Our robot cells load small machined parts into fixtures and chucks. We need a compact pneumatic parallel gripper with two fingers, to bolt to the arm.

1. Volume is 3,000 a year. Aim for a factory cost of 150 euros, air fittings included.
2. Each jaw travels 3 mm, and both move together about the centre. Opening or closing takes 0.03 s at 6 bar.
3. Parts are gripped from outside with 260 N a jaw at 6 bar. It must carry 2.6 kg by friction alone (coefficient 0.1, safety factor 2) on fingers up to 85 mm long.
4. Each jaw bears, at rest, 1,100 N along the finger, 40 N m about the line of travel, 60 N m about the cross axis and 40 N m about the finger's length.
5. A gripped part returns to the same place within 0.05 mm.
6. Air is 2.5 to 8 bar and drives both directions. It comes by 4 mm tube, or straight from the adapter plate through two M3 ports 27 mm apart, 10.2 mm off the centre line.
7. The body stays within 85 mm along the travel, 40 mm across and 45 mm high, without fingers and fittings. Mass with fittings is 320 g at most.
8. The adapter has four screws on 42 x 27 mm: M5 from the robot side, or M4 passed through from the finger side. Two 8 mm centring sleeves sit on one diagonal, 2.5 mm deep. Side mounting uses two screws 42 mm apart, 17.5 mm from the robot face.
9. Existing fingers take two M4 screws 13 mm apart, with 6 mm sleeves. The inner screw is 17 mm from the centre when closed.
10. Open and closed must be readable with M8 inductive switches, or with magnetic switches for 4 mm round slots.
11. It works dry, indoors, at 5 to 50 °C, to IP40. Our dust covers use two M3 screws on each end, 21.2 mm apart.

---

x is the jaw travel, y runs across, and z counts from the finger faces towards the robot.

**What the load asks of the air**

1. **Grip.** 2.6 kg x 9.81 x 2 / 0.1 = 510 N, so 260 N a jaw is the right figure. The hard cases are the moments on a jaw only some 30 mm long, and one finger meeting the work before the other.

2. **One piston along z, with a wedge.** The alternative is a round piston for each jaw, lying along x. Even without friction it needs 260 / 0.6 = 433 mm², a radius of 11.7 mm. Its bore must be machined in from an end, past the through screws, whose 4.3 mm holes begin 11.35 mm from the middle. They collide, and two pistons would still need a link to keep the jaws centred. A piston along z sits between the screws, and one wedge keeps both jaws centred.

3. **A slope of 3 in 8.** Eight millimetres of piston give 3 mm a jaw and multiply the force by 8/3. A 45° slope would save up to 5 mm of height in the cylinder and 5 mm in the slideway, but give only the piston's own 391 N, before friction.

4. **An oval bore, 34 x 25 mm.** It has 716 mm² to open and, less the 9 mm rod, 652 mm² to close. At 6 bar that is 391 N; 391 x 8/3 x 0.55 = 573 N of grip. The 0.55 for friction is an estimate for 20 mm fingers. A round bore of equal area is 30.2 mm wide. In a 40 mm body it leaves 4.9 mm beside it, and a magnetic switch slot 4.1 mm deep on the centre line would leave 0.8 mm. The oval leaves 1.4 mm under the slots in a 36 mm body.

**Holding a short jaw straight**

5. **Three ribs a side.** The heads of the M4 through screws need counterbores that start 9.8 mm from the middle, so a deep single T-rail has no room. Three shallow ribs at 3.3 mm pitch fit within 9 mm. Six flanks bear in each direction: 6 x 2.55 x 31.8 = 487 mm².
   - 60 N m about y: 6 x 60,000 / (6 x 2.55 x 31.8²) = 23 MPa at the jaw's ends. One rib a side of this depth would see 70 MPa.
   - 40 N m about z is harder, because only the 15° slope of the flanks resists it: 6 x 40,000 / (6 x 2.55 x tan 15° x 31.8²) = 58 MPa.

6. **Jaws from steel that is already hard.** Case-hardened jaws would move in the quench and need twelve flanks and a T-slot ground afterwards. The cost aim decides against that. The jaws are milled to size from 450 HB wear steel, and only the sleeve seats are ground. They are graded and matched to the housing, with 0.008 mm of play on each flank.

**When one finger touches first**

7. **Lugs on the wedge.** At 8 bar the side force in closing is 522 x 8/3 x 0.55 = 766 N; I size for 790 N. Left to the rod, even near the closed end, with the force 9 mm from the upper land and the lands 4.1 mm apart, it puts 790 x 9 / 4.1 = 1,730 N on a 2 mm land beside the seal, about 97 MPa. Two lugs in a slot across the slideway take it instead, on at least 35 mm²: 23 MPa. They have 0.05 mm of play and the rod has 0.07, so at nominal sizes the lugs bear first. Each slot flank is held to 0.02 mm, in one set-up with the rod bore. At that limit a lug has 0.025 + 0.02 = 0.045 mm to go and the rod only 0.035, so the rod bears first. The flanks must be held well within 0.01 mm, or the rod given more play.

8. **A boss for the rod seal.** The cylinder floor is 4 mm thick. A 2 mm seal groove in it would leave 1 mm a side, so a boss carries the rod bore 2.7 mm up into the cylinder.

**Closing the cylinder in a thin wall**

9. **A flat gasket.** Only 1.4 mm of metal lies between bore and switch slots, too little for a ring groove. A 0.5 mm NBR rubber sheet seals there. The cover sees 745 mm² x 0.8 = 596 N at 8 bar. Four M3 screws at 0.9 N m give roughly 900 / (0.2 x 3) = 1,500 N each.

10. **Air ways.** Port A leads through a 2 mm riser and a groove in the cover to open; port B leads through a drilling that breaks into the cylinder floor to close. Filling 5.7 cm³ in 0.03 s means about 61 m/s in a 2 mm riser, under a fifth of the speed of sound. The M3 ports in the cover lead to the same two chambers. An M5 port admits purge air to the wedge's slot.

**Screws, switches and supply**

11. **One hole for two screws.** The M5 threads have 4.3 mm cores, which an M4 screw passes.

12. **Switches.** A clamp at each end holds an M8 switch 0.7 mm above an adjustable steel cam in the jaw. One reports closed, the other open. Each clamp comes with an 8 mm acetal plug, which stands 2 mm out of it and is drawn out to fit a switch. Two magnets in the piston serve the slots instead.

13. **Bought parts.** These are a four-lobed piston ring, two O-rings, magnets, screws, plugs and two M5 swivel elbows with 4 mm polyurethane tube. NBR seals suit 5 to 50 °C. There is no wiring on board.

**Making, at 3,000 a year**

- Housing: 7075-T6 bar, milled on six sides, slideway broached, hard-anodised. The piston runs directly in it, which saves a liner. A die casting would risk pores in the cylinder wall, and its silicon spoils a hard-anodised running face.
- Wedge: 16MnCr5, turned and milled, case-hardened, then ground on rod, lugs and slopes, which a wheel can reach.
- Piston and cover: milled 7075-T6, anodised.
- Gasket: cut from sheet. Top plate: laser-cut stainless 304.
- Cams: milled free-cutting steel, nickel-plated. Brackets: moulded PA6-GF30, as 6,000 a year carry a small mould.
- Label: die-cut PET film.

**Assembly**

1. Plug the cross drilling and purge port; fit the rod seal.
2. Fit the cams to the jaws. Grease the jaws and slide them in from the ends, to 5.55 mm outside closed.
3. Push the wedge in from the finger side. The rod centres it, the lugs turn it true, and its wings draw the jaws inward.
4. Fit the piston with its magnets and rings, and its M4 screw with threadlocker.
5. Fit gasket, cover, four screws and two air plugs.
6. Fit top plate, brackets with their clamp plugs, label, elbows and tubes.

For service, the cover gives access to the piston and its ring. The rod seal and jaws need the wedge out, through the top plate's opening. Jaws are replaced as matched parts.

**Check against the brief**

1. Cost: not costed. Parts, fittings, grading and assembly have to be added up against the 150 euros before release. Unquenched jaws, the bore without a liner and the flat gasket serve it.
2. Stroke: met, 3 mm a jaw. Time of 0.03 s: to be tested.
3. Grip of 260 N a jaw: about 287 N estimated on 20 mm fingers, to be tested. On 85 mm fingers slideway friction rises and the grip falls, at a friction of 0.1 to 287 x (1 + 0.2 x 31 / 21) / (1 + 0.2 x 96 / 21) = 194 N, so 2.6 kg at full safety is missed there. Each millimetre of piston travel costs two of height, one in the slideway and one in the cylinder, so a longer travel and a wider piston must together raise the force by at least 260 / 194 - 1 = 34%. Their sizes have to be worked out and tested, against height, width, mass and time.
4. Jaw loads: 58 MPa at worst on the flanks, with each load acting alone. To be tested, because only 0.8 mm of wall separates the grooves from the screw counterbores.
5. Repeatability of 0.05 mm: missed at these plays. The lugs' play alone could use it all, and the flanks allow 2 x 0.008 / sin 15° = 0.06 mm sideways. Both must be matched closer, and free running tested.
6. Air: both supplies have their ports. The cover has no seal seats round the M3 ports, so the adapter plate must carry the seals; whether it can is to be asked of the buyer. Only 0.5 mm of metal separates the M5 air ports from the robot's screw threads. Tightness at 8 bar and smooth motion at 2.5 bar: to be tested.
7. Size: met as drawn, 76 x 36 x 39 mm of the 85 x 40 x 45 allowed, jaws open or closed. Mass: met as drawn, 291 g of 320 with fittings. The stronger drive and the non-return valve may add 4 mm of width, 6 mm of height and 29 g; whether that is enough has to be worked out.
8. Robot mounting: met, with four holes on 42 x 27 mm for M5 or M4, two 8 mm sleeve seats 2.5 mm deep on one diagonal, and side screws 42 mm apart, 39 - 21.5 = 17.5 mm from the robot face.
9. Finger mounting: met, with M4 threads and 6 mm sleeve seats 17 and 30 mm from the centre when closed.
10. Switches: both kinds fit, but an M8 switch longer than 22.6 mm stands out past the robot face, and the adapter must leave room for it, which the buyer has yet to confirm. A cam covers only 3.5 mm of the 8 mm sensing face, so switching is to be tested.
11. Temperature: to be tested. Dust-cover threads: met, two M3 on each end, 21.2 mm apart. IP40: missed with bare ends, where a gap 1.7 mm high remains over each jaw, so the covers must stay on. An empty clamp would leave an 8 mm hole, so a plug stays in it until a switch takes its place. The gaps left round the bracket are at most 0.7 mm, and IP40 has to keep out a 1 mm wire. With covers, and a plug or switch in each clamp: to be tested.

The 20.6° wedge does not lock itself, so the grip goes when the air does, and a part can fall on someone. A piloted non-return valve with a hand vent must keep the closing air in at the gripper, at some cost and mass, and be tested by cutting the air with a part gripped.

Also open: the piston has no guide band, and the rod's play lets it tilt against the bore. Wear must be tested, and a band added if the bore scores. The gasket's clamped thickness sets the piston's upper stop, so it needs checking on first parts.

The changes called for above are not in the model that follows yet, and hold up its release.

design.py (build123d, millimetres) builds the pieces and their assembly, and ends with product, the parts list, where each made piece names the folder of its shop programs. Its other words: bodies: what moves as one, the first standing still; joins: how the copies of a body hold; joints: a tree, each at 0 in the pose drawn; stops: copies that meet at the end of a range; loops: pins that close a linkage; order: each copy with the way it comes from, and how far; show: about six seconds of the product at work; stands: false if it is held, hung or bolted down; mounted: what a wall, door or bench holds; along: threaded on before the wire is fixed; tube: a soft hose that may be pinched shut; part_of: the larger machine; yearly: how many are made in a year; spec: the ratings, loads, sizes and flows of such a product; aside: pushed off its place meanwhile; drives: what moves each axis; tools: tool points with their payload; tolerances: datums, sizes and fits that matter, by piece. Part 1 of 2:

FILE: design.py
"""Pneumatic two-finger parallel gripper, size 64, short stroke."""

import math
from collections import namedtuple

from build123d import *


# A drilled hole: diameter, full depth, thread size and depth, chamfer at the mouth, point angle.
Drilling = namedtuple("Drilling", "d depth thread tapped mouth point", defaults=(0, 0, 0, 140))
# A bought screw: thread, length, head diameter and height, key size and depth.
Screw = namedtuple("Screw", "d length head_d head_h key key_depth")
PITCH = {2: 0.4, 2.5: 0.45, 3: 0.5, 4: 0.7, 5: 0.8}
SIDES = (1, -1)
EDGE, COVER_EDGE, FINE_EDGE = 0.25, 0.2, 0.15  # broken edges
LEAD_IN, SLIDE_LEAD_IN = 0.5, 0.3
ANODISE = 0.025  # half of it grows outward; the housing is drawn bare, and its plays hold as anodised


def corners(x, y):
    return [(x, y), (-x, y), (-x, -y), (x, -y)]


# Housing; heights count from the jaws' finger faces
LENGTH, WIDTH, BLOCK_LENGTH = 76, 36, 52
FACE_Z, SHOULDER_Z, SEAT_Z, BASE_Z = 1, 24, 33.9, 39
END_WIDTH, BEVEL_ANGLE, LONG_CHAMFER, END_EDGE = 30, 25, 3, 0.3
BEVEL_X = LENGTH / 2 - (WIDTH - END_WIDTH) / 2 / math.tan(math.radians(BEVEL_ANGLE))
RECESS_LENGTH, LOBE_R, LOBE_BLEND = 33, 14.2, 6

# Multi-tooth slideway
STROKE = 3
RIB_SPAN, CORE_WIDTH, RIB_TIP, FLANK_ANGLE = 17.5, 12, 1, 15
FIRST_RIB_Z, RIB_PITCH, RIB_COUNT = 7.3, 3.3, 3
RIB_Z = [FIRST_RIB_Z + k * RIB_PITCH for k in range(RIB_COUNT)]
CHANNEL_WIDTH, GROOVE_SPAN, GROOVE_R, CHANNEL_Z, CHANNEL_R = 12.4, 18, 0.3, 16, 0.5
FLANK_PLAY = 0.008  # on all twelve flanks, 0.06 from side to side; the jaws are graded and matched to the anodised housing
RELIEF_WIDTH, RELIEF_Z = 6.6, 17.3

# Cylinder: 716 mm2 to open, 652 mm2 to close, 10.9 cm3 swept a cycle
BORE_LENGTH, BORE_WIDTH, TRAVEL, FLOOR_Z = 34, 25, 8, 21.3
OVAL_FLAT = BORE_LENGTH - BORE_WIDTH
BORE_LEAD_IN, BORE_LEAD_ANGLE = 0.5, 30
ROD_BORE, ROD_PLAY = 9, 0.07  # H7, with more play than the wedge's lugs have
ROD_GROOVE_D, ROD_GROOVE_WIDTH, ROD_GROOVE_Z = 11.5, 2, 20.6
BOSS_D, BOSS_Z = 13.2, 24  # carries the rod bore on above the cylinder floor
WELL_LENGTH, WELL_WIDTH, WELL_R = 28, 10.2, 3  # room for the wedge in the channel floor
# The wedge's two lugs run in a slot across the channel: 790 N on 35 mm2 or more when one finger meets the work first
GUIDE_WIDTH, GUIDE_LENGTH, GUIDE_PLAY, LUG_SPAN = 4.2, 25.6, 0.05, 21
GUIDE_TOLERANCE = 0.02  # plus or minus, on each flank from the rod bore
LUG_WIDTH = GUIDE_WIDTH - ANODISE - GUIDE_PLAY

# Mounting: M5 from the base or the back, M4 from the jaw side or the port face, 8 H7 centring sleeves
MOUNT_X, MOUNT_Y, CROSS_Z = 21, 13.5, 21.5
MOUNTS = corners(MOUNT_X, MOUNT_Y)
SLEEVED_MOUNTS = MOUNTS[::2]
MOUNT_CORE_D = 4.3  # passes an M4 screw (ISO 273 fine), and is within the core of M5-6H (4.134 to 4.334)
MOUNT_HOLE = Drilling(MOUNT_CORE_D, 25, 5, 10, 0.2)
SLEEVE_SEAT = Drilling(8, 2.5, mouth=0.3, point=180)
MOUNT_COUNTERBORE = Drilling(7.4, 14, point=180)
CROSS_COUNTERBORE = Drilling(7.4, 12, mouth=0.2, point=180)
CROSS_HOLE = Drilling(MOUNT_CORE_D, 25, 5, 17)
END_HOLE, END_HOLE_Y = Drilling(2.5, 6.5, 3, 5, 0.15), 10.6  # for dust covers

# Air: A (-x) opens, B (+x) closes
PORT, PORT_X, PORT_Z = Drilling(4.2, 7, 5, 5, 0.2), 15.5, 29  # M5
RISER_X, RISER_Y, RISER_D = 14, 11.8, 2
GALLERY, GALLERY_X, GALLERY_Z = Drilling(2.5, 29.5, 3, 4.5, 0.2), 13.5, 21  # from B through the cylinder floor, depth
RISER_END_Z = GALLERY_Z - RISER_D / 2
RISERS = [(-RISER_X, -RISER_Y, PORT_Z), (RISER_X, -RISER_Y, RISER_END_Z)]  # of ports A and B
# The closing direct port's riser meets the gallery's far end, and is wide enough to deburr that crossing through it
DIRECT_RISER, DIRECT_RISER_X, DIRECT_RISER_Y = Drilling(3, SEAT_Z - RISER_END_Z), 13.9, 12.2  # in the middle of the gasket's land
PURGE_PORT, PURGE_Z = Drilling(4.2, 7, 5, 5.6, 0.2), 7.5  # M5, into the wedge's guide slot
DIRECT_PORT, DIRECT_PORT_X, DIRECT_PORT_Y = Drilling(2.5, 4, 3, 3.25, 0.1, 180), 13.5, 10.2  # M3, in the cover, depth
PLUG_SINK = 0.1  # under the port face

# Places for switches: round slots for 4 mm magnetic ones, clamps for M8 inductive ones
SLOT, SLOT_X, SLOT_Y = Drilling(4.2, 22.5), 2.5, -16
SLOT_MOUTH, SLOT_DEPTH, SLOT_END_Z = 3, 3.4, 10.1
SWITCH_X, SWITCH_D, SWITCH_HOLE_D = 29, 8, 8.5
SWITCH_STOP_Z = 16.4  # an M8 x 1 switch seats on the ledges beside the relief, 0.7 from its cam
SCALLOP_D, SCALLOP_X = 13, 30.7
POCKET_WIDTH, POCKET_HEIGHT, POCKET_DEPTH, POCKET_R = 26.6, 11.8, 2, 3
BRACKET_X, BRACKET_Z = BLOCK_LENGTH / 2 - POCKET_DEPTH, 30.1
BRACKET_LENGTH, BRACKET_WIDTH, BRACKET_HEIGHT = 10, 20, 11
BRACKET_R, BRACKET_FRONT_R, BRACKET_DRAFT, SLIT = 0.6, 0.4, 0.5, 0.6
BRACKET_SCREW_Y, BRACKET_HOLE_D, BRACKET_SINK_D = 6.5, 3.3, 6.7
BRACKET_THREAD = Drilling(2.5, 5.9, 3, 5.1)
CLAMP_PLUG_LENGTH = 13  # stands 2 out of its bracket, to be drawn out, and stays under the base

# Label
LABEL_X, LABEL_Z, LABEL_LENGTH, LABEL_HEIGHT, LABEL_THICKNESS = -18.8, 9.6, 24.4, 9.6, 0.2
LABEL_MARGIN, LABEL_RECESS = 0.2, 0.3

# Base jaw, closed
JAW_INNER_X, JAW_OUTER_X, JAW_HEIGHT = 2.3, 34.7, 15.6
JAW_HEAD_WIDTH = 11.6
JAW_STEP_X, JAW_STEP_Z = 12.5, 2.3  # passes under the top plate, sizes
FINGER_X, FINGER_PITCH = 17, 13  # fingers: 2 x M4 with 6 H7 centring sleeves, places
FINGER_HOLES = [(FINGER_X, 0), (FINGER_X + FINGER_PITCH, 0)]
FINGER_THREAD, FINGER_SEAT = Drilling(3.3, 9.1, 4, 8), Drilling(6, 2.5, mouth=0.3, point=180)
CAM_POCKET_X, CAM_POCKET_Z, CAM_POCKET_WIDTH, CAM_POCKET_R = 20.5, 10.6, 9, 1.7
CAM_THREAD, CAM_CLEARANCE = Drilling(1.65, 7.2, 2, 6.5), Drilling(2.2, 1)

# Switch cam: a cap screw draws it in, a set screw holds it off; both are long enough to set it from its end position to a gripped part
CAM_LENGTH, CAM_WIDTH, CAM_HEIGHT, CAM_R = 3.5, 8.9, 5, 1.5
# The right cam ends this short of its switch's axis when closed, the left one when open; a stroke away each is out of the sensing face.
CAM_SHORT = 0.5  # setting for the short stroke
CAM_GAPS = (SWITCH_X + CAM_SHORT - CAM_POCKET_X, SWITCH_X - CAM_SHORT - STROKE - CAM_LENGTH - CAM_POCKET_X)
CAM_Z, CAM_SCREW_Y = 13.2, 1.85
CAM_HOLE_D, CAM_COUNTERBORE = 2.2, Drilling(4, 2, point=180)

# Wedge hook; the three slopes are measured square to themselves, from the rod's root
WEDGE_ANGLE = math.degrees(math.atan(STROKE / TRAVEL))
WEDGE_LENGTH, WEDGE_WIDTH, WEDGE_HEIGHT, WEDGE_Z = 23, 9.5, 6.8, 17.1
CORE_SLOPE, CLOSING_SLOPE, OPENING_SLOPE, WEB_WIDTH = 5.3, 8.3, 11.3, 4
WING_PLAY, SIDE_PLAY, CORE_PLAY = 0.03, 0.15, 0.3  # a side
ROD_D, ROD_LENGTH, ROD_LEAD_IN, ROD_LEAD_ANGLE = ROD_BORE - ANODISE - ROD_PLAY, 16.4, 0.5, 30
ROD_THREAD = Drilling(3.3, 9.5, 4, 8, 0.2)

# Gasket: the cover's four screws (0.9 N m) clamp it whatever the sheet's thickness; it is soft, to follow the cover's lobes
GASKET_THICKNESS, GASKET_CLAMPED, GASKET_OPENING = 0.5, 0.4, 25.6
GASKET_EAR_WIDTH, GASKET_EYE_D, GASKET_BLEND = 26.6, 5, 1.5
COVER_Z = SEAT_Z + GASKET_CLAMPED

# Piston
PISTON_Z, PISTON_HEIGHT, PISTON_PLAY = FLOOR_Z + TRAVEL, COVER_Z - FLOOR_Z - TRAVEL, 0.1
RING_CORD, RING_ROOM, RING_GROOVE_WIDTH = 1.78, 1.57, 2.2  # AS568-023 four-lobed ring
HOLLOW_WIDTH, HOLLOW_DEPTH = 17, 1.2
BOSS_POCKET, HUB_D, HUB_HEIGHT = Drilling(14, 2.9, point=180), 13, 7.8
ROD_SEAT_DEPTH = WEDGE_Z + ROD_LENGTH - PISTON_Z
JOINT_RING_D, JOINT_RING_DEPTH, PISTON_HOLE_D, PISTON_SINK_D = 6.5, 0.8, 4.3, 9
MAGNET_D, MAGNET_HEIGHT, MAGNET_X, MAGNET_Y = 3, 2, 3.8, -8.6  # behind the switch slots
MAGNET_POCKET = Drilling(3.1, 2.2, point=180)

# Cover
COVER_PLAY, COVER_SINK = 0.1, 0.15  # under the base, so that the gripper stands on its two lands
COVER_THICKNESS = BASE_Z - COVER_SINK - COVER_Z
COVER_SCREWS, COVER_HOLE_D = corners(10.5, 15), 3.2
COVER_THREAD = Drilling(2.5, 7.5, 3, 6.5, 0.1)
NOTCH_WIDTH, NOTCH_FLOOR = 6.2, 2.1
CABLE_NOTCH_WIDTH, CABLE_NOTCH_DEPTH, CABLE_NOTCH_R = 11, 4, 2.2
LENS_D, LENS_X, LENS_DEPTH = 20, 21.2, 0.15
HUB_POCKET = Drilling(14, 3.1, point=180)  # round, so that the cover is solid from the screws to the lobes
DISH_WIDTH, DISH_DEPTH = 16, 0.2  # lets the air onto the piston where it lies on the cover
AIR_WAY_END_X, AIR_WAY_END_Y, AIR_WAY_DEPTH = 3, 4, 1.8

# Top plate
PLATE_LENGTH, PLATE_WIDTH, PLATE_THICKNESS, PLATE_R = 24, 28, 1.52, 3
PLATE_SEAT_Z, PLATE_PLAY = 2, 0.2
PLATE_Z = PLATE_SEAT_Z - PLATE_THICKNESS
PLATE_SCREWS, PLATE_HOLE_D, PLATE_SINK_D = corners(8, 10.6), 2.4, 4.4
PLATE_THREAD = Drilling(1.6, 5, 2, 4.2)

# Screws and rings
COVER_SCREW = Screw(3, 8, 5.5, 2, 2, 1.5)  # DIN 7984
PISTON_SCREW = Screw(4, 10, 8, 2.3, 2.5, 1.8)  # DIN 7991
CAM_SCREW = Screw(2, 14, 3.8, 2, 1.5, 1.1)  # ISO 4762
BRACKET_SCREW = Screw(3, 14, 6, 1.7, 2, 1.2)  # DIN 7991
PLATE_SCREW = Screw(2, 5, 4, 1.2, 1.3, 0.8)  # DIN 7991
CAM_SET_SCREW = Screw(2.5, 12, 0, 0, 1.3, 2)  # ISO 4026
SHORT_CAM_SCREW, SHORT_CAM_SET_SCREW = CAM_SCREW._replace(length=8), CAM_SET_SCREW._replace(length=6)  # in the left jaw
AIR_PLUG = Screw(3, 2.5, 0, 0, 1.5, 1.2)  # ISO 4026
PURGE_PLUG = Screw(5, 4, 0, 0, 2.8, 1.6)  # DIN 34827, T10
ROD_RING, JOINT_RING = (8.5, 1.5), (4, 1)  # bore x cord

# Push-in swivel elbows, M5 to 4 mm tube; heights from the port face, lengths from the stud's axis
STUD_THREAD, WASHER_THICKNESS, COLLAR_D, HEX_FROM, HEX_TO, HEX_AF = 3.5, 0.5, 7.8, 2.2, 6.8, 8
SPIGOT_D, SPIGOT_FROM, FLANGE_D, FLANGE_HEIGHT, WAY_D = 5, 3, 7.6, 0.9, 2.4
ELBOW_HEIGHT, SWIVEL_D, NECK_D, BARREL_D, BARREL_FROM, BARREL_TO = 10.8, 5.7, 5.8, 8, 5.6, 12.2
FIN_WIDTH, FIN_REACH, FIN_R = 1.1, 3.7, 3.9
CLAW_D, CLAW_BORE, CLAW_FROM, CLAW_RIM, STEM_D, STEM_FROM = 6.6, 3.9, 8, 0.5, 5.2, 10
BUTTON_FROM, BUTTON_TO, BUTTON_LENGTH, BUTTON_WIDTH, BUTTON_R = 13.2, 14.7, 10, 8, 0.4
BARB_D, BARB_TO = 5.8, 10.8
SWIVEL_A, SWIVEL_B = 25, 129
TUBE_D, TUBE_BORE, TUBE_FROM = 4, 2.6, 2.5
# The tubes' runs, in their elbows' frames
BLACK_TUBE = [(18.4, 1.7, 9.5), (22.8, 7.1, 7.5), (28.6, 16.7, 5.6), (31.3, 22, 5.6), (32.3, 25, 6.5)]
BLUE_TUBE = [(19.7, 0.5, 10.9), (26.6, 1.8, 11.4), (33.5, 3.9, 12.4), (39, 6.7, 14), (42, 9.4, 15.8)]

# The slope of the +x wing: local x is square to it, local z runs along it
SLOPE = Plane.XY.rotated((0, WEDGE_ANGLE, 0))
SLOPE_RUN = 25
PORT_FACE = Plane.XZ.offset(WIDTH / 2)
ON_BASE = (Align.CENTER, Align.CENTER, Align.MIN)
FROM_LEFT = (Align.MIN, Align.CENTER)


def facing(normal, points):
    """Places on a face that looks along normal."""
    return [Plane(point, z_dir=normal).location for point in points]


def drilled(hole):
    """The room of a drilled hole, from its mouth at the origin down."""
    r, top = hole.d / 2, (hole.thread or hole.d) / 2
    points = [(0, 0), (top + hole.mouth, 0)]
    if hole.mouth:
        points.append((top, -hole.mouth))
    if hole.thread:
        points += [(top, -hole.tapped), (r, -hole.tapped)]
    points += [(r, -hole.depth), (0, -hole.depth - r * math.tan(math.radians(90 - hole.point / 2)))]
    return turned(points)


def turned(points):
    """A body of revolution about z, from (radius, z) points."""
    with BuildPart() as body:
        with BuildSketch(Plane.XZ):
            Polygon(*points, align=None)
        revolve(axis=Axis.Z)
    return body.part


def drill(hole, places):
    """Cuts the hole at each place of the part that is being built."""
    room = drilled(hole)
    with Locations(*places):
        add(room, mode=Mode.SUBTRACT)


def oval(width):
    """An outline parallel to the cylinder's."""
    with BuildSketch() as outline:
        SlotCenterToCenter(OVAL_FLAT, width)
    return outline.sketch


def housing_outline():
    half = [(BEVEL_X, -WIDTH / 2), (LENGTH / 2, -END_WIDTH / 2), (LENGTH / 2, END_WIDTH / 2), (BEVEL_X, WIDTH / 2)]
    with BuildSketch() as outline:
        Polygon(*half, *[(-x, -y) for x, y in half], align=None)
        columns = outline.vertices().group_by(Axis.X)
        chamfer(columns[0] + columns[-1], END_EDGE)
    return outline.sketch


def block_outline():
    with BuildSketch() as outline:
        Rectangle(BLOCK_LENGTH, WIDTH)
        chamfer(outline.vertices(), EDGE)
    return outline.sketch


def lobed_outline(width, play=0):
    """The cover's recess, with a lobe over each end of the cylinder."""
    with BuildSketch() as outline:
        Rectangle(RECESS_LENGTH - 2 * play, width)
        SlotCenterToCenter(OVAL_FLAT, 2 * (LOBE_R - play))
        fillet(outline.vertices().filter_by(lambda v: 1 < abs(v.Y) < BORE_WIDTH / 2), LOBE_BLEND + play)
    return outline.sketch


def with_cable_notch(plain):
    with BuildSketch() as outline:
        add(plain)
        with Locations((0, -WIDTH / 2)):
            RectangleRounded(CABLE_NOTCH_WIDTH, 2 * CABLE_NOTCH_DEPTH, CABLE_NOTCH_R, mode=Mode.SUBTRACT)
    return outline.sketch


def cover_outline():
    return with_cable_notch(lobed_outline(WIDTH, COVER_PLAY))


def gasket_outline():
    """A ring with an eye at each riser and an ear under each pair of screws; the cover's corners take no load from it."""
    ring = oval(2 * (LOBE_R - COVER_PLAY))
    with BuildSketch() as outline:
        add(ring)
        Rectangle(GASKET_EAR_WIDTH, WIDTH)
        with Locations(*corners(DIRECT_RISER_X, DIRECT_RISER_Y)):
            Circle(GASKET_EYE_D / 2)
        fillet(outline.vertices().filter_by(lambda v: 1 < abs(abs(v.Y) - DIRECT_RISER_Y) < GASKET_EYE_D), GASKET_BLEND)
    return with_cable_notch(outline.sketch)


def screw_notches():
    with BuildSketch() as notches:
        for x, y in COVER_SCREWS:
            SlotCenterPoint((x, math.copysign(WIDTH / 2, y)), (x, y), NOTCH_WIDTH)
    return notches.sketch


def air_way_ends(side):
    return Vector(-RISER_X, side * RISER_Y), Vector(-AIR_WAY_END_X, side * AIR_WAY_END_Y)


def air_way(side):
    """The groove that leads opening air from port A, or from its direct port, to the piston."""
    start, end = air_way_ends(side)
    with BuildSketch() as groove:
        SlotCenterPoint((start + end) / 2, start, RISER_D)
    return groove.sketch


def rib_half(y, play=0):
    """Half a rib's thickness at y from the jaw's middle."""
    flank = math.radians(FLANK_ANGLE)
    return RIB_TIP / 2 + (RIB_SPAN / 2 - y) * math.tan(flank) + play / math.cos(flank)


def ribbed_side(core, span, play=0):
    root, tip = rib_half(core / 2, play), rib_half(span / 2, play)
    return [p for z in RIB_Z for p in ((core / 2, z - root), (span / 2, z - tip), (span / 2, z + tip), (core / 2, z + root))]


def both_sides(half):
    return half + [(-y, z) for y, z in reversed(half)]


CHANNEL_CORNERS = both_sides([
    (CHANNEL_WIDTH / 2, 0), *ribbed_side(CHANNEL_WIDTH, GROOVE_SPAN, FLANK_PLAY + ANODISE / 2),
    (CHANNEL_WIDTH / 2, CHANNEL_Z), (RELIEF_WIDTH / 2, CHANNEL_Z), (RELIEF_WIDTH / 2, RELIEF_Z)])
JAW_CORNERS = both_sides([
    (JAW_HEAD_WIDTH / 2, 0), (JAW_HEAD_WIDTH / 2, RIB_Z[0] - rib_half(JAW_HEAD_WIDTH / 2)),
    *ribbed_side(CORE_WIDTH, RIB_SPAN)[1:], (CORE_WIDTH / 2, JAW_HEIGHT)])


def channel_section():
    with BuildSketch() as section:
        Polygon(*CHANNEL_CORNERS, align=None)
        columns = section.vertices().group_by(Axis.X)
        fillet(columns[0] + columns[-1], GROOVE_R)
        rows = section.vertices().group_by(Axis.Y)
        fillet(rows[-1] + rows[-2].filter_by(lambda v: abs(v.X) > CORE_WIDTH / 2), CHANNEL_R)
    return section.sketch


def make_housing():
    outline, block, channel = housing_outline(), block_outline(), channel_section()
    recess, bore = lobed_outline(WIDTH + 2), oval(BORE_WIDTH)
    up, down, front, back = (0, 0, 1), (0, 0, -1), (0, -1, 0), (0, 1, 0)
    with BuildPart() as housing:
        # guide block and cylinder block
        extrude(Plane.XY.offset(FACE_Z) * outline, SHOULDER_Z - FACE_Z)
        chamfer(housing.edges().group_by(Axis.Z)[-1], EDGE)
        extrude(Plane.XY.offset(SHOULDER_Z - EDGE) * block, BASE_Z - SHOULDER_Z + EDGE)
        chamfer(housing.edges().group_by(Axis.Z)[-1], EDGE)
        with BuildSketch(Plane.YZ):
            with Locations(*[(side * WIDTH / 2, FACE_Z) for side in SIDES]):
                RegularPolygon(LONG_CHAMFER, 4)
        extrude(amount=LENGTH, both=True, mode=Mode.SUBTRACT)

        # slideway with a lead-in at each mouth, well and guide slot of the wedge, seat of the top plate
        extrude(Plane.YZ * channel, LENGTH, both=True, mode=Mode.SUBTRACT)
        ends = housing.edges().group_by(Axis.X)
        chamfer((ends[0] + ends[-1]).filter_by(lambda e: abs(e.center().Y) < END_HOLE_Y and FACE_Z + EDGE < e.center().Z < FLOOR_Z), SLIDE_LEAD_IN)
        with BuildSketch():
            RectangleRounded(WELL_LENGTH, WELL_WIDTH, WELL_R)
            SlotOverall(GUIDE_LENGTH, GUIDE_WIDTH, rotation=90)
        extrude(amount=RELIEF_Z, mode=Mode.SUBTRACT)
        with BuildSketch():
            RectangleRounded(PLATE_LENGTH + 2 * PLATE_PLAY, PLATE_WIDTH + 2 * PLATE_PLAY, PLATE_R + PLATE_PLAY)
        extrude(amount=PLATE_SEAT_Z, mode=Mode.SUBTRACT)
        drill(PLATE_THREAD, facing(down, [(x, y, PLATE_SEAT_Z) for x, y in PLATE_SCREWS]))

        # cover recess, cylinder, rod bore with its boss and seal groove
        extrude(Plane.XY.offset(SEAT_Z) * recess, BASE_Z - SEAT_Z, mode=Mode.SUBTRACT)
        for turn in (0, 180):
            with BuildSketch(Rot(0, 0, turn) * PORT_FACE.offset(-FINE_EDGE).location):
                with Locations((0, BASE_Z)):
                    Rectangle(RECESS_LENGTH, 2 * (BASE_Z - SEAT_Z))
            extrude(amount=EDGE, taper=-45, mode=Mode.SUBTRACT)
        extrude(Plane.XY.offset(FLOOR_Z) * bore, SEAT_Z - FLOOR_Z, mode=Mode.SUBTRACT)
        with Locations((0, 0, FLOOR_Z)):
            Cylinder(BOSS_D / 2, BOSS_Z - FLOOR_Z, align=ON_BASE)
        seat = housing.faces().filter_by(Plane.XY).filter_by_position(Axis.Z, SEAT_Z - EDGE, SEAT_Z + EDGE)[0]
        chamfer(seat.inner_wires()[0].edges(), BORE_LEAD_IN * math.tan(math.radians(BORE_LEAD_ANGLE)), BORE_LEAD_IN, reference=seat)
        drill(Drilling(ROD_BORE, BOSS_Z - RELIEF_Z, mouth=EDGE, point=180), [(0, 0, BOSS_Z)])
        drill(Drilling(ROD_BORE, LEAD_IN, mouth=SLIDE_LEAD_IN, point=180), facing(down, [(0, 0, RELIEF_Z)]))
        with Locations((0, 0, ROD_GROOVE_Z)):
            Cylinder(ROD_GROOVE_D / 2, ROD_GROOVE_WIDTH, mode=Mode.SUBTRACT)
        drill(COVER_THREAD, [(x, y, SEAT_Z) for x, y in COVER_SCREWS])

        # mounting holes
        drill(MOUNT_HOLE, [(x, y, BASE_Z) for x, y in MOUNTS])
        drill(SLEEVE_SEAT, [(x, y, BASE_Z) for x, y in SLEEVED_MOUNTS])
        drill(MOUNT_COUNTERBORE, facing(down, [(x, y, FACE_Z) for x, y in MOUNTS]))
        drill(CROSS_COUNTERBORE, facing(front, [(side * MOUNT_X, -WIDTH / 2, CROSS_Z) for side in SIDES]))
        for hole in (CROSS_HOLE, SLEEVE_SEAT):  # on the back
            drill(hole, facing(back, [(side * MOUNT_X, WIDTH / 2, CROSS_Z) for side in SIDES]))

        # air ways
        drill(PORT, facing(front, [(side * PORT_X, -WIDTH / 2, PORT_Z) for side in SIDES]))
        drill(GALLERY, facing(front, [(GALLERY_X, -WIDTH / 2, GALLERY_Z)]))
        for x, y, z in RISERS:
            drill(Drilling(RISER_D, SEAT_Z - z), facing(up, [(x, y, SEAT_Z)]))
        drill(DIRECT_RISER, facing(up, [(DIRECT_RISER_X, DIRECT_RISER_Y, SEAT_Z)]))
        drill(PURGE_PORT, facing(front, [(0, -WIDTH / 2, PURGE_Z)]))

        # switch slots and label recess
        drill(SLOT, [(side * SLOT_X, SLOT_Y, SEAT_Z) for side in SIDES])
        with BuildSketch(PORT_FACE):
            with Locations(*[(side * SLOT_X, SEAT_Z) for side in SIDES]):
                SlotOverall(2 * (SEAT_Z - SLOT_END_Z), SLOT_MOUTH, rotation=90)
        extrude(amount=-SLOT_DEPTH, mode=Mode.SUBTRACT)
        with BuildSketch(PORT_FACE.offset(-FINE_EDGE)):
            with Locations(*[(side * SLOT_X, SEAT_Z) for side in SIDES]):
                SlotOverall(2 * (SEAT_Z - SLOT_END_Z), SLOT_MOUTH, rotation=90)
        extrude(amount=EDGE, taper=-45, mode=Mode.SUBTRACT)
        with BuildSketch(PORT_FACE):
            with Locations((LABEL_X, LABEL_Z)):
                SlotOverall(LABEL_LENGTH + 2 * LABEL_MARGIN, LABEL_HEIGHT + 2 * LABEL_MARGIN)
        extrude(amount=-LABEL_RECESS, mode=Mode.SUBTRACT)

        # each end: bracket pocket, seat of the switch, threads
        for side in SIDES:
            with BuildSketch(Plane.YZ.offset(side * BRACKET_X)):
                with Locations((0, BRACKET_Z)):
                    RectangleRounded(POCKET_WIDTH, POCKET_HEIGHT, POCKET_R)
            extrude(amount=side * POCKET_DEPTH, mode=Mode.SUBTRACT)
            with Locations((side * SCALLOP_X, 0, BRACKET_Z)):
                Cylinder(SCALLOP_D / 2, BASE_Z - BRACKET_Z, align=ON_BASE, mode=Mode.SUBTRACT)
            with Locations((side * SWITCH_X, 0, SWITCH_STOP_Z)):
                Cylinder(SWITCH_HOLE_D / 2, BRACKET_Z - SWITCH_STOP_Z, align=ON_BASE, mode=Mode.SUBTRACT)
            drill(BRACKET_THREAD, facing((side, 0, 0), [(side * BRACKET_X, s * BRACKET_SCREW_Y, BRACKET_Z) for s in SIDES]))
            drill(END_HOLE, facing((side, 0, 0), [(side * LENGTH / 2, s * END_HOLE_Y, CHANNEL_Z) for s in SIDES]))
    return housing.part


def slot_mouth():
    """The T-slot's outline behind its lead-in, as (x, y)."""
    lip, floor = (slope_x(n, JAW_STEP_Z + SLIDE_LEAD_IN - WEDGE_Z) for n in (CLOSING_SLOPE - WING_PLAY, OPENING_SLOPE + WING_PLAY))
    narrow, wide = WEB_WIDTH / 2 + SIDE_PLAY, WEDGE_WIDTH / 2 + SIDE_PLAY
    half = [(0, -narrow), (lip, -narrow), (lip, -wide), (floor, -wide)]
    return half + [(x, -y) for x, y in reversed(half)]


def make_jaw():
    slot_width = WEDGE_WIDTH + 2 * SIDE_PLAY
    with BuildPart() as jaw:
        with BuildSketch(Plane.YZ.offset(JAW_INNER_X)):
            Polygon(*JAW_CORNERS, align=None)
        extrude(amount=JAW_OUTER_X - JAW_INNER_X)
        ends = jaw.edges().group_by(Axis.X)
        chamfer(ends[0] + ends[-1], SLIDE_LEAD_IN)
        Box(2 * JAW_STEP_X, RIB_SPAN, JAW_STEP_Z, align=ON_BASE, mode=Mode.SUBTRACT)
        chamfer(jaw.edges().group_by(Axis.Z)[0].sort_by(Axis.X)[:-1], EDGE)

        # oblique T-slot, whose two lips hook behind the wing
        with BuildSketch(Pos(0, 0, WEDGE_Z) * SLOPE.location):
            Rectangle(2 * (OPENING_SLOPE + WING_PLAY), slot_width)
            with Locations((CORE_SLOPE + CORE_PLAY, 0)):
                Rectangle(CLOSING_SLOPE - WING_PLAY - CORE_SLOPE - CORE_PLAY, slot_width, align=FROM_LEFT, mode=Mode.SUBTRACT)
            Rectangle(2 * OPENING_SLOPE, WEB_WIDTH + 2 * SIDE_PLAY)
        extrude(amount=SLOPE_RUN, both=True, mode=Mode.SUBTRACT)
        with BuildSketch(Plane.XY.offset(JAW_STEP_Z + SLIDE_LEAD_IN).reverse()):
            Polygon(*slot_mouth(), align=None)
        extrude(amount=LEAD_IN, taper=-45, mode=Mode.SUBTRACT)

        for hole in (FINGER_THREAD, FINGER_SEAT):
            drill(hole, facing((0, 0, -1), FINGER_HOLES))

        # cam pocket
        with BuildSketch(Plane.XY.offset(CAM_POCKET_Z)):
            with Locations((JAW_OUTER_X, 0)):
                RectangleRounded(2 * (JAW_OUTER_X - CAM_POCKET_X), CAM_POCKET_WIDTH, CAM_POCKET_R)
        extrude(amount=JAW_HEIGHT - CAM_POCKET_Z, mode=Mode.SUBTRACT)
        for hole in (CAM_THREAD, CAM_CLEARANCE):
            drill(hole, facing((1, 0, 0), [(CAM_POCKET_X, -CAM_SCREW_Y, CAM_Z)]))
    return jaw.part


def slope_x(distance, z):
    """Where a slope of the wedge lies at z from the rod's root."""
    angle = math.radians(WEDGE_ANGLE)
    return distance / math.cos(angle) + z * math.tan(angle)


def wedge_profile(stock=0):
    """The wedge's head from the side, as (x, z)."""
    tip_z = (WEDGE_LENGTH / 2 - slope_x(OPENING_SLOPE + stock, 0)) * TRAVEL / STROKE
    return both_sides([(slope_x(OPENING_SLOPE + stock, -WEDGE_HEIGHT), -WEDGE_HEIGHT), (WEDGE_LENGTH / 2, tip_z), (WEDGE_LENGTH / 2, 0)])


def make_wedge_hook():
    with BuildPart() as wedge:
        with BuildSketch(Plane.XZ):
            Polygon(*wedge_profile(), align=None)
        extrude(amount=WEDGE_WIDTH / 2, both=True)
        for turn in (0, 180):  # grooves for the jaws' lips
            with BuildSketch(Rot(0, 0, turn) * SLOPE.location):
                with Locations(*[(CORE_SLOPE, side * (WEB_WIDTH + WEDGE_WIDTH) / 2) for side in SIDES]):
                    Rectangle(CLOSING_SLOPE - CORE_SLOPE, WEDGE_WIDTH, align=FROM_LEFT)
            extrude(amount=SLOPE_RUN, both=True, mode=Mode.SUBTRACT)
        noses = wedge.edges().filter_by(Axis.Y).group_by(Axis.Z)[-1]
        chamfer(noses.filter_by(lambda e: math.isclose(abs(e.center().X), slope_x(CLOSING_SLOPE, 0), abs_tol=EDGE)), LEAD_IN)
        with BuildSketch(Plane.XZ) as lugs:
            Rectangle(LUG_WIDTH, WEDGE_HEIGHT, align=(Align.CENTER, Align.MAX))
            chamfer(lugs.vertices(), SLIDE_LEAD_IN)
        extrude(amount=LUG_SPAN / 2, both=True)
        Cylinder(ROD_D / 2, ROD_LENGTH, align=ON_BASE)
        end = wedge.faces().sort_by(Axis.Z)[-1]
        chamfer(end.edges(), ROD_LEAD_IN * math.tan(math.radians(ROD_LEAD_ANGLE)), ROD_LEAD_IN, reference=end)
        drill(ROD_THREAD, [(0, 0, ROD_LENGTH)])
    return wedge.part


def make_piston():
    rim, root, hollow = oval(BORE_WIDTH - 2 * PISTON_PLAY), oval(BORE_WIDTH - 2 * RING_ROOM), oval(HOLLOW_WIDTH)
    with BuildPart() as piston:
        extrude(rim, PISTON_HEIGHT)
        chamfer(piston.edges().filter_by(Plane.XY), EDGE)
        with BuildSketch(Plane.XY.offset(PISTON_HEIGHT / 2)):
            Rectangle(LENGTH, WIDTH)
            add(root, mode=Mode.SUBTRACT)
        extrude(amount=RING_GROOVE_WIDTH / 2, both=True, mode=Mode.SUBTRACT)
        Cylinder(HUB_D / 2, HUB_HEIGHT, align=ON_BASE)

        # rod side
        extrude(hollow, HOLLOW_DEPTH, mode=Mode.SUBTRACT)
        drill(BOSS_POCKET, facing((0, 0, -1), [(0, 0, 0)]))
        drill(Drilling(ROD_BORE, ROD_SEAT_DEPTH - BOSS_POCKET.depth, mouth=EDGE, point=180), facing((0, 0, -1), [(0, 0, BOSS_POCKET.depth)]))
        Cylinder(JOINT_RING_D / 2, ROD_SEAT_DEPTH + JOINT_RING_DEPTH, align=ON_BASE, mode=Mode.SUBTRACT)

        # cover side
        with Locations((0, 0, HUB_HEIGHT)):
            CounterSinkHole(PISTON_HOLE_D / 2, PISTON_SINK_D / 2, counter_sink_angle=90)
        drill(MAGNET_POCKET, [(side * MAGNET_X, MAGNET_Y, PISTON_HEIGHT) for side in SIDES])
    return piston.part


def make_cover():
    outline, notches, dish, grooves = cover_outline(), screw_notches(), oval(DISH_WIDTH), [air_way(side) for side in SIDES]
    with BuildPart() as cover:
        extrude(outline, COVER_THICKNESS)

        # outside: notches for the screw heads, reliefs on the lobes, direct ports
        extrude(Plane.XY.offset(NOTCH_FLOOR) * notches, COVER_THICKNESS, mode=Mode.SUBTRACT)
        chamfer(cover.edges().group_by(Axis.Z)[-1], COVER_EDGE)
        with BuildSketch(Plane.XY.offset(COVER_THICKNESS)):
            with Locations(*[(side * LENS_X, 0) for side in SIDES]):
                Circle(LENS_D / 2)
        extrude(amount=-LENS_DEPTH, mode=Mode.SUBTRACT)
        with Locations(*COVER_SCREWS):
            Hole(COVER_HOLE_D / 2)
        drill(DIRECT_PORT, [(side * DIRECT_PORT_X, DIRECT_PORT_Y, COVER_THICKNESS) for side in SIDES])

        # inside: room for the piston's hub, air ways
        extrude(dish, DISH_DEPTH, mode=Mode.SUBTRACT)
        drill(HUB_POCKET, facing((0, 0, -1), [(0, 0, 0)]))
        for groove in grooves:
            extrude(groove, AIR_WAY_DEPTH, mode=Mode.SUBTRACT)
        with Locations((RISER_X, RISER_Y)):
            Cylinder(RISER_D / 2, AIR_WAY_DEPTH, align=ON_BASE, mode=Mode.SUBTRACT)
    return cover.part


def make_gasket():
    """Its four air holes are alike, so the ports stay open and apart whichever way it is laid in."""
    outline, bore = gasket_outline(), oval(GASKET_OPENING)
    with BuildPart() as gasket:
        with BuildSketch():
            add(outline)
            add(bore, mode=Mode.SUBTRACT)
            with Locations(*COVER_SCREWS):
                Circle(COVER_HOLE_D / 2, mode=Mode.SUBTRACT)
            with Locations(*corners(RISER_X, RISER_Y)):
                Circle(RISER_D / 2, mode=Mode.SUBTRACT)
        extrude(amount=GASKET_THICKNESS)
    return gasket.part


def make_top_plate():
    with BuildPart() as plate:
        with BuildSketch():
            RectangleRounded(PLATE_LENGTH, PLATE_WIDTH, PLATE_R)
        extrude(amount=PLATE_THICKNESS)
        with Locations(*facing((0, 0, -1), PLATE_SCREWS)):
            CounterSinkHole(PLATE_HOLE_D / 2, PLATE_SINK_D / 2, counter_sink_angle=90)
    return plate.part


def bracket_block():
    """Built along z, the way it leaves its mould."""
    with BuildPart() as bracket:
        with BuildSketch():
            RectangleRounded(BRACKET_HEIGHT, BRACKET_WIDTH, BRACKET_R)
        extrude(amount=BRACKET_LENGTH, taper=BRACKET_DRAFT)
        fillet(bracket.edges().group_by(Axis.Z)[-1], BRACKET_FRONT_R)
        with Locations(*[(0, side * BRACKET_SCREW_Y, BRACKET_LENGTH) for side in SIDES]):
            CounterSinkHole(BRACKET_HOLE_D / 2, BRACKET_SINK_D / 2, counter_sink_angle=90)
    return bracket.part


def make_bracket():
    """The screw across the slit draws the reamed bore onto an M8 switch; the other one clamps through solid plastic."""
    block = bracket_block()
    with BuildPart() as bracket:
        add(block)
        with BuildSketch(Plane.YZ):
            with Locations((0, SWITCH_X - BRACKET_X)):
                Circle(SWITCH_D / 2)
                Rectangle(BRACKET_WIDTH, SLIT, align=(Align.MAX, Align.CENTER))
        extrude(amount=BRACKET_HEIGHT, both=True, mode=Mode.SUBTRACT)
    return bracket.part


def make_clamp_plug():
    """Closes a bracket's bore until a switch takes its place."""
    with BuildPart() as plug:
        Cylinder(SWITCH_D / 2, CLAMP_PLUG_LENGTH, align=ON_BASE)
        ends = plug.edges().group_by(Axis.Z)
        chamfer(ends[0] + ends[-1], EDGE)
    return plug.part


def make_switch_cam():
    with BuildPart() as cam:
        with BuildSketch():
            RectangleRounded(CAM_HEIGHT, CAM_WIDTH, CAM_R)
        extrude(amount=CAM_LENGTH)
        with Locations((0, -CAM_SCREW_Y, CAM_LENGTH)):
            CounterBoreHole(CAM_HOLE_D / 2, CAM_COUNTERBORE.d / 2, CAM_COUNTERBORE.depth)
        with Locations((0, CAM_SCREW_Y, CAM_LENGTH)):
            Hole(CAM_SET_SCREW.d / 2)
    return cam.part


def make_label():
    with BuildPart() as label:
        with BuildSketch():
            SlotOverall(LABEL_LENGTH, LABEL_HEIGHT)
        extrude(amount=LABEL_THICKNESS)
    return label.part


def make_screw(size, countersunk=False, lobular=False):
    """A cap screw, a countersunk screw or, without a head, a set screw."""
    r, head_r, tip = size.d / 2, size.head_d / 2, 0.12 * size.d
    top = 0 if countersunk else size.head_h
    if countersunk:
        head = [(r, -size.head_h), (head_r, head_r - r - size.head_h), (head_r, 0)]
    elif size.head_d:
        head = [(r, 0), (head_r, 0), (head_r, 0.9 * top), (head_r - 0.1 * top, top)]
    else:
        head = [(r, 0)]
    blank = turned([(0, -size.length), (r - tip, -size.length), (r, tip - size.length), *head, (0, top)])
    with BuildPart() as screw:
        add(blank)
        with BuildSketch(Plane.XY.offset(top)):
            if lobular:
                Circle(size.key / 2)
                with PolarLocations(0.55 * size.key, 6):
                    Circle(0.19 * size.key, mode=Mode.SUBTRACT)
            else:
                RegularPolygon(size.key / 2, 6, major_radius=False)
        extrude(amount=-size.key_depth, mode=Mode.SUBTRACT)
    return screw.part


def make_o_ring(bore, cord):
    with BuildPart() as ring:
        Torus((bore + cord) / 2, cord / 2)
    return ring.part


def make_piston_seal():
    """The four-lobed ring as it lies round the piston."""
    path = oval(BORE_WIDTH - 2 * RING_ROOM + RING_CORD).wire()
    lobe = 0.22 * RING_CORD
    with BuildPart() as ring:
        with BuildSketch(Plane(path @ 0, x_dir=(0, 0, 1), z_dir=path % 0)):
            Rectangle(RING_CORD - lobe, RING_CORD - lobe)
            with GridLocations(RING_CORD - 2 * lobe, RING_CORD - 2 * lobe, 2, 2):
                Circle(lobe)
        sweep(path=path)
    return ring.part


def make_magnet():
    with BuildPart() as magnet:
        Cylinder(MAGNET_D / 2, MAGNET_HEIGHT, align=ON_BASE)
    return magnet.part


def leg(length):
    """The plane across an elbow's tube socket."""
    return Plane((length, 0, ELBOW_HEIGHT), x_dir=(0, 1, 0), z_dir=(1, 0, 0))


def make_elbow_stud():
    r = COLLAR_D / 2
    cone = turned([(0, HEX_FROM), (r, HEX_FROM), (r + 1, HEX_FROM + LEAD_IN), (r + 1, HEX_TO - LEAD_IN), (r, HEX_TO), (0, HEX_TO)])
    with BuildPart() as stud:
        with BuildSketch(Plane.XY.offset(HEX_FROM)):
            RegularPolygon(HEX_AF / 2, 6, major_radius=False, rotation=30)
        extrude(amount=HEX_TO - HEX_FROM)
        add(cone, mode=Mode.INTERSECT)
        with Locations((0, 0, WASHER_THICKNESS)):
            Cylinder(r, HEX_FROM - WASHER_THICKNESS, align=ON_BASE)
        with Locations((0, 0, -STUD_THREAD)):
            Cylinder(PORT.thread / 2, STUD_THREAD + WASHER_THICKNESS, align=ON_BASE)
        with Locations((0, 0, HEX_TO)):
            CounterBoreHole(WAY_D / 2, SPIGOT_D / 2, HEX_TO - SPIGOT_FROM)
    return stud.part


def make_elbow_washer():
    with BuildPart() as washer:
        Cylinder(COLLAR_D / 2, WASHER_THICKNESS, align=ON_BASE)
        Hole(PORT.thread / 2)
    return washer.part


def make_elbow_body():
    with BuildPart() as body:
        # socket leg with its ball end, then the leg that swivels in the stud
        with BuildSketch(Plane.XY.offset(ELBOW_HEIGHT)):
            with BuildLine():
                Polyline((0, NECK_D / 2), (BARREL_FROM, NECK_D / 2), (BARREL_FROM, BARREL_D / 2), (BARREL_TO, BARREL_D / 2), (BARREL_TO, 0), (-NECK_D / 2, 0))
                CenterArc((0, 0), NECK_D / 2, 90, 90)
            make_face()
        revolve(axis=Axis(leg(0).origin, leg(0).z_dir))
        for d, start, end in ((SPIGOT_D, SPIGOT_FROM, HEX_TO), (FLANGE_D, HEX_TO, HEX_TO + FLANGE_HEIGHT), (SWIVEL_D, HEX_TO, ELBOW_HEIGHT)):
            with Locations((0, 0, start)):
                Cylinder(d / 2, end - start, align=ON_BASE)

        # fin round the outside of the bend
        with BuildSketch(Plane.XZ) as fin:
            with Locations((-FIN_REACH, HEX_TO)):
                Rectangle(FIN_REACH + CLAW_FROM, ELBOW_HEIGHT + FIN_R - HEX_TO, align=Align.MIN)
            fillet(fin.vertices().group_by(Axis.X)[0].sort_by(Axis.Y)[-1], FIN_R)
            with Locations((0, ELBOW_HEIGHT)):
                Rectangle(BARREL_TO, ELBOW_HEIGHT, align=(Align.MIN, Align.MAX), mode=Mode.SUBTRACT)
        extrude(amount=FIN_WIDTH / 2, both=True)

        # air way, tube socket and claw seat
        Cylinder(WAY_D / 2, ELBOW_HEIGHT, align=ON_BASE, mode=Mode.SUBTRACT)
        for d, start in ((TUBE_BORE, -TUBE_BORE / 2), (TUBE_D, TUBE_FROM), (CLAW_D, CLAW_FROM)):
            with BuildSketch(leg(start)):
                Circle(d / 2)
            extrude(amount=BARREL_TO - start, mode=Mode.SUBTRACT)
    return body.part


def make_elbow_claw():
    with BuildPart() as claw:
        for d, bore, start, end in ((CLAW_D, CLAW_BORE, CLAW_FROM, STEM_FROM), (CLAW_D, BARB_D, STEM_FROM, BARB_TO),
                                    (CLAW_D, STEM_D, BARB_TO, BARREL_TO), (BARREL_D, STEM_D, BARREL_TO, BARREL_TO + CLAW_RIM)):
            with BuildSketch(leg(start)):
                Circle(d / 2)
                Circle(bore / 2, mode=Mode.SUBTRACT)
            extrude(amount=end - start)
    return claw.part


def make_elbow_release():
    with BuildPart() as release:
        with BuildSketch(leg(BUTTON_FROM)):
            Ellipse(BUTTON_LENGTH / 2, BUTTON_WIDTH / 2)
        extrude(amount=BUTTON_TO - BUTTON_FROM)
        fillet(release.faces().sort_by(Axis.X)[-1].edges(), BUTTON_R)
        for d, end, mode in ((STEM_D, BUTTON_FROM, Mode.ADD), (BARB_D, BARB_TO, Mode.ADD), (TUBE_D, BUTTON_TO, Mode.SUBTRACT)):
            with BuildSketch(leg(STEM_FROM)):
                Circle(d / 2)
            extrude(amount=end - STEM_FROM, mode=mode)
    return release.part


def make_tube(points):
    with BuildPart() as tube:
        with BuildLine() as path:
            socket = Line(leg(TUBE_FROM).origin, leg(BUTTON_TO).origin)
            Spline(socket @ 1, *points, tangents=(socket % 1, Vector(points[-1]) - Vector(points[-2])))
        with BuildSketch(leg(TUBE_FROM)):
            Circle(TUBE_D / 2)
            Circle(TUBE_BORE / 2, mode=Mode.SUBTRACT)
        sweep(path=path.line)
    return tube.part

if __name__ == "__main__":
    jaw, cam, bracket, clamp_plug, magnet = make_jaw(), make_switch_cam(), make_bracket(), make_clamp_plug(), make_magnet()
    cover_screw, air_plug = make_screw(COVER_SCREW), make_screw(AIR_PLUG)
    bracket_screw, plate_screw = make_screw(BRACKET_SCREW, countersunk=True), make_screw(PLATE_SCREW, countersunk=True)
    stud, washer, elbow, claw, release = make_elbow_stud(), make_elbow_washer(), make_elbow_body(), make_elbow_claw(), make_elbow_release()

    jaws = [Rot(0, 0, 0), Rot(0, 0, 180)]
    cams = [at * Pos(CAM_POCKET_X + gap, 0, CAM_Z) * Rot(0, 90, 0) for at, gap in zip(jaws, CAM_GAPS)]
    cam_screws = [at * Pos(0, -CAM_SCREW_Y, CAM_LENGTH - CAM_COUNTERBORE.depth) for at in cams]
    set_screw_tips = [at * Pos(0, CAM_SCREW_Y, -gap) for at, gap in zip(cams, CAM_GAPS)]
    piston_screw_top = PISTON_Z + HUB_HEIGHT - (PISTON_SINK_D - PISTON_SCREW.d) / 2 + PISTON_SCREW.head_h
    brackets = [Pos(side * BRACKET_X, 0, BRACKET_Z) * Rot(0, side * 90, 0) for side in SIDES]
    bracket_screw_top = BRACKET_LENGTH - (BRACKET_SINK_D - BRACKET_SCREW.d) / 2 + BRACKET_SCREW.head_h
    port_face = PORT_FACE.location
    ports = [port_face * Pos(x, PORT_Z) for x in (-PORT_X, PORT_X)]
    elbows = [at * Rot(0, 0, swivel) for at, swivel in zip(ports, (SWIVEL_A, SWIVEL_B))]

    assembly = Compound(children=[
        Location() * make_housing(),  # Housing-1
        *[at * jaw for at in jaws],  # Base jaw
        Pos(0, 0, WEDGE_Z) * make_wedge_hook(),  # Wedge hook-1
        Pos(0, 0, PISTON_Z) * make_piston(),  # Piston-1
        Pos(0, 0, PISTON_Z + PISTON_HEIGHT / 2) * make_piston_seal(),  # Piston seal-1
        Pos(0, 0, ROD_GROOVE_Z) * make_o_ring(*ROD_RING),  # Rod seal-1
        Pos(0, 0, WEDGE_Z + ROD_LENGTH + JOINT_RING_DEPTH / 2) * make_o_ring(*JOINT_RING),  # Rod end seal-1
        Pos(0, 0, piston_screw_top) * make_screw(PISTON_SCREW, countersunk=True),  # Piston screw-1
        *[Pos(side * MAGNET_X, MAGNET_Y, COVER_Z - MAGNET_POCKET.depth) * magnet for side in SIDES],  # Magnet
        Pos(0, 0, (SEAT_Z + COVER_Z - GASKET_THICKNESS) / 2) * make_gasket(),  # Cover gasket-1
        Pos(0, 0, COVER_Z) * make_cover(),  # Cover-1
        *[Pos(x, y, COVER_Z + NOTCH_FLOOR) * cover_screw for x, y in COVER_SCREWS],  # Cover screw
        Pos(0, 0, PLATE_Z) * make_top_plate(),  # Top plate-1
        *[Pos(x, y, PLATE_Z) * Rot(180, 0, 0) * plate_screw for x, y in PLATE_SCREWS],  # Plate screw
        *[at * cam for at in cams],  # Switch cam
        cam_screws[0] * make_screw(CAM_SCREW),  # Cam screw-1
        cam_screws[1] * make_screw(SHORT_CAM_SCREW),  # Short cam screw-1
        set_screw_tips[0] * Pos(0, 0, CAM_SET_SCREW.length) * make_screw(CAM_SET_SCREW),  # Cam set screw-1
        set_screw_tips[1] * Pos(0, 0, SHORT_CAM_SET_SCREW.length) * make_screw(SHORT_CAM_SET_SCREW),  # Short cam set screw-1
        *[at * bracket for at in brackets],  # Sensor bracket
        *[at * Pos(0, side * BRACKET_SCREW_Y, bracket_screw_top) * bracket_screw for at in brackets for side in SIDES],  # Bracket screw
        *[Pos(side * SWITCH_X, 0, BRACKET_Z - BRACKET_HEIGHT / 2) * clamp_plug for side in SIDES],  # Clamp plug
        *[Pos(side * DIRECT_PORT_X, DIRECT_PORT_Y, COVER_Z + COVER_THICKNESS) * air_plug for side in SIDES],  # Air plug
        port_face * Pos(GALLERY_X, GALLERY_Z, -PLUG_SINK) * air_plug,  # Air plug-3
        port_face * Pos(0, PURGE_Z, -PLUG_SINK) * make_screw(PURGE_PLUG, lobular=True),  # Purge plug-1
        port_face * Pos(LABEL_X, LABEL_Z, -LABEL_RECESS) * make_label(),  # Label-1
        *[at * stud for at in ports],  # Elbow stud
        *[at * washer for at in ports],  # Elbow washer
        *[at * elbow for at in elbows],  # Elbow body
        *[at * claw for at in elbows],  # Elbow claw
        *[at * release for at in elbows],  # Elbow release
        elbows[0] * make_tube(BLACK_TUBE),  # Opening tube-1
        elbows[1] * make_tube(BLUE_TUBE),  # Closing tube-1
    ])


def copies(piece, count):
    return [f"{piece}-{k + 1}" for k in range(count)]


def male_thread(d, start, end):
    return [{"male": True, "d": d, "pitch": PITCH[d], "from": [0, 0, -start], "to": [0, 0, -end]}]


def fit_jaw(k, side):
    """The cam goes into its jaw on the bench, and the jaw into the slideway from its end."""
    out, (jaw, cam, screw, set_screw) = [side, 0, 0], JAW_PARTS[side]
    return [{"group": f"jaw {k}", "steps": [
                {"put": [jaw]},
                {"put": [cam], "from": out, "travel": 14},
                {"put": [screw], "from": out, "travel": 22},
                {"put": [set_screw], "from": out, "travel": 16}]},
            {"put": [f"@jaw {k}"], "from": out, "travel": 40}]


OLIVE = "#77764a anodised aluminium"
ELBOW = "push-in swivel elbow QSML-M5-4, 10 bar"
JAW_PARTS = {1: ["Base jaw-1", "Switch cam-1", "Cam screw-1", "Cam set screw-1"],
             -1: ["Base jaw-2", "Switch cam-2", "Short cam screw-1", "Short cam set screw-1"]}
JAW_ENTRY = (WEDGE_Z - JAW_STEP_Z) * STROKE / TRAVEL  # how far out a jaw stands when the wing enters it
ELBOW_PARTS = ("stud", "washer", "body", "claw", "release")
NOMINAL_BAR, MOST_BAR, STROKE_SECONDS = 6, 8, 0.03
OPENING_AREA = math.pi * BORE_WIDTH ** 2 / 4 + OVAL_FLAT * BORE_WIDTH
CLOSING_AREA = OPENING_AREA - math.pi * ROD_BORE ** 2 / 4
RATED_FORCE, PEAK_FORCE = (round(CLOSING_AREA * bar / 10) for bar in (NOMINAL_BAR, MOST_BAR))
WING_X, WING_Z = slope_x((CLOSING_SLOPE + OPENING_SLOPE) / 2, -WEDGE_HEIGHT / 2), WEDGE_Z - WEDGE_HEIGHT / 2
JAW_MIDDLE_X = (JAW_INNER_X + JAW_OUTER_X) / 2
FINGER_MIDDLE_X, FINGER_REACH = FINGER_X + FINGER_PITCH / 2, 85
JAWS = (("right jaw", 1), ("left jaw", -1))

product = {
    "name": "Pneumatic two-finger parallel gripper, size 64, 3 mm a jaw",
    "yearly": 3000,
    "pieces": {
        "Housing": {"folder": "housing", "material": "aluminium 7075-T6", "finish": OLIVE},
        # No wheel here enters between the ribs or into the T-slot, so the jaw is cut to size from steel that is hard as sold
        "Base jaw": {"folder": "base_jaw", "material": "wear steel 450 HB", "finish": "blackened steel"},
        "Wedge hook": {"folder": "wedge_hook", "material": "case-hardening steel 16MnCr5", "finish": "blackened steel"},
        "Piston": {"folder": "piston", "material": "aluminium 7075-T6", "finish": "anodised aluminium"},
        "Cover": {"folder": "cover", "material": "aluminium 7075-T6", "finish": OLIVE},
        "Cover gasket": {"folder": "cover_gasket", "material": "rubber NBR", "finish": "black rubber"},
        "Top plate": {"folder": "top_plate", "material": "stainless steel 304", "finish": "stainless steel"},
        "Switch cam": {"folder": "switch_cam", "material": "free-cutting steel 11SMnPb30", "finish": "nickel"},
        "Sensor bracket": {"folder": "sensor_bracket", "material": "PA6-GF30", "finish": "black plastic"},
        "Label": {"folder": "label", "material": "PET", "finish": "#27407a plastic"},
        "Piston seal": {"bought": "quad-ring seal AS568-023, 26.7 x 1.78, NBR 70", "material": "rubber NBR", "finish": "black rubber", "grams": 0.3},
        "Rod seal": {"bought": "ORING 8.5x1.5", "material": "rubber NBR"},
        "Rod end seal": {"bought": "ORING 4x1", "material": "rubber NBR"},
        "Magnet": {"bought": "MAGNET 3x2"},
        "Piston screw": {"bought": "countersunk socket screw DIN 7991 M4x10, 010.9", "material": "steel", "finish": "blackened steel", "grams": 1.2,
                         "threads": male_thread(PISTON_SCREW.d, PISTON_SCREW.head_h, PISTON_SCREW.length)},
        "Cover screw": {"bought": "low-head socket screw DIN 7984 M3x8, A2", "material": "stainless steel 304", "finish": "stainless steel", "grams": 0.7,
                        "threads": male_thread(COVER_SCREW.d, 0, COVER_SCREW.length)},
        "Bracket screw": {"bought": "countersunk socket screw DIN 7991 M3x14, A2", "material": "stainless steel 304", "finish": "stainless steel", "grams": 0.8,
                          "threads": male_thread(BRACKET_SCREW.d, BRACKET_SCREW.head_h, BRACKET_SCREW.length)},
        "Plate screw": {"bought": "countersunk socket screw DIN 7991 M2x5, A2", "material": "stainless steel 304", "finish": "stainless steel", "grams": 0.15,
                        "threads": male_thread(PLATE_SCREW.d, PLATE_SCREW.head_h, PLATE_SCREW.length)},
        "Cam screw": {"bought": "ISO4762 M2x14", "finish": "stainless steel"},
        "Short cam screw": {"bought": "ISO4762 M2x8", "finish": "stainless steel"},
        "Cam set screw": {"bought": "ISO4026 M2.5x12", "finish": "blackened steel"},
        "Short cam set screw": {"bought": "ISO4026 M2.5x6", "finish": "blackened steel"},
        "Clamp plug": {"bought": "ground acetal rod 8 h9, cut to 13 mm", "material": "acetal (POM)", "finish": "black plastic", "grams": 0.9},
        "Air plug": {"bought": "ISO4026 M3x2.5", "finish": "stainless steel"},
        "Purge plug": {"bought": "hexalobular set screw DIN 34827 M5x4, A2", "material": "stainless steel 304", "finish": "stainless steel", "grams": 0.5,
                       "threads": male_thread(PURGE_PLUG.d, 0, PURGE_PLUG.length)},
        "Elbow stud": {"bought": ELBOW, "material": "brass", "finish": "nickel", "grams": 2.4, "threads": male_thread(PORT.thread, 0, STUD_THREAD)},
        "Elbow washer": {"bought": ELBOW, "material": "PA6", "finish": "black plastic", "grams": 0.02},
        "Elbow body": {"bought": ELBOW, "material": "PBT-GF30", "finish": "#3c3d3f plastic", "grams": 0.7},
        "Elbow claw": {"bought": ELBOW, "material": "stainless steel 304", "finish": "stainless steel", "grams": 0.6},
        "Elbow release": {"bought": ELBOW, "material": "acetal (POM)", "finish": "#2f72c4 plastic", "grams": 0.15},
        "Opening tube": {"bought": "polyurethane air tube 4 x 0.7, black, 10 bar", "material": "TPU", "finish": "black plastic", "tube": TUBE_D, "grams": 0.4},
        "Closing tube": {"bought": "polyurethane air tube 4 x 0.7, blue, 10 bar", "material": "TPU", "finish": "#2b8fe0 plastic", "tube": TUBE_D, "grams": 0.4},
    },
    "bodies": {
        "housing": ["Housing-1"],
        "piston": ["Piston-1", "Wedge hook-1", "Piston seal-1", "Rod end seal-1", "Piston screw-1", *copies("Magnet", 2)],
        "right jaw": JAW_PARTS[1],
        "left jaw": JAW_PARTS[-1],
    },
    "joins": [
        ["Magnet-1", "Piston-1", "glue"], ["Magnet-2", "Piston-1", "glue"], ["Label-1", "Housing-1", "glue"],
        ["Air plug-1", "Cover-1", "glue"], ["Air plug-2", "Cover-1", "glue"],  # thread sealant, which a key undoes
        ["Air plug-3", "Housing-1", "glue"], ["Purge plug-1", "Housing-1", "glue"],  # thread sealant likewise
        ["Piston screw-1", "Wedge hook-1", "glue"],  # medium threadlocker
        ["Clamp plug-1", "Sensor bracket-1", "press"], ["Clamp plug-2", "Sensor bracket-2", "press"],  # held by the screw across the slit
        *[[screw, "Housing-1", "glue"] for screw in copies("Cover screw", 4) + copies("Plate screw", 4)],  # medium threadlocker
        ["Elbow claw-1", "Elbow body-1", "press"], ["Elbow claw-2", "Elbow body-2", "press"],  # as bought
        ["Elbow release-1", "Elbow claw-1", "snap"], ["Elbow release-2", "Elbow claw-2", "snap"],  # as bought
        ["Opening tube-1", "Elbow claw-1", "press"], ["Closing tube-1", "Elbow claw-2", "press"],  # held by the claw's teeth until released
    ],
    "joints": [
        {"name": "piston", "type": "slide", "on": "housing", "moves": "piston", "at": [0, 0, ROD_GROOVE_Z], "axis": [0, 0, -1], "range": [0, TRAVEL]},
        *[{"name": name, "type": "slide", "on": "housing", "moves": name, "at": [side * JAW_MIDDLE_X, 0, RIB_Z[1]], "axis": [side, 0, 0], "range": [0, STROKE]}
          for name, side in JAWS],
    ],
    "loops": [{"between": [name, "piston"], "type": "slot", "at": [side * WING_X, 0, WING_Z], "axis": [0, 1, 0], "along": [side * STROKE, 0, TRAVEL]}
              for name, side in JAWS],
    "stops": [
        {"joint": "piston", "at": 0, "between": ["Piston-1", "Cover-1"]},
        {"joint": "piston", "at": TRAVEL, "between": ["Piston-1", "Housing-1"]},
    ],
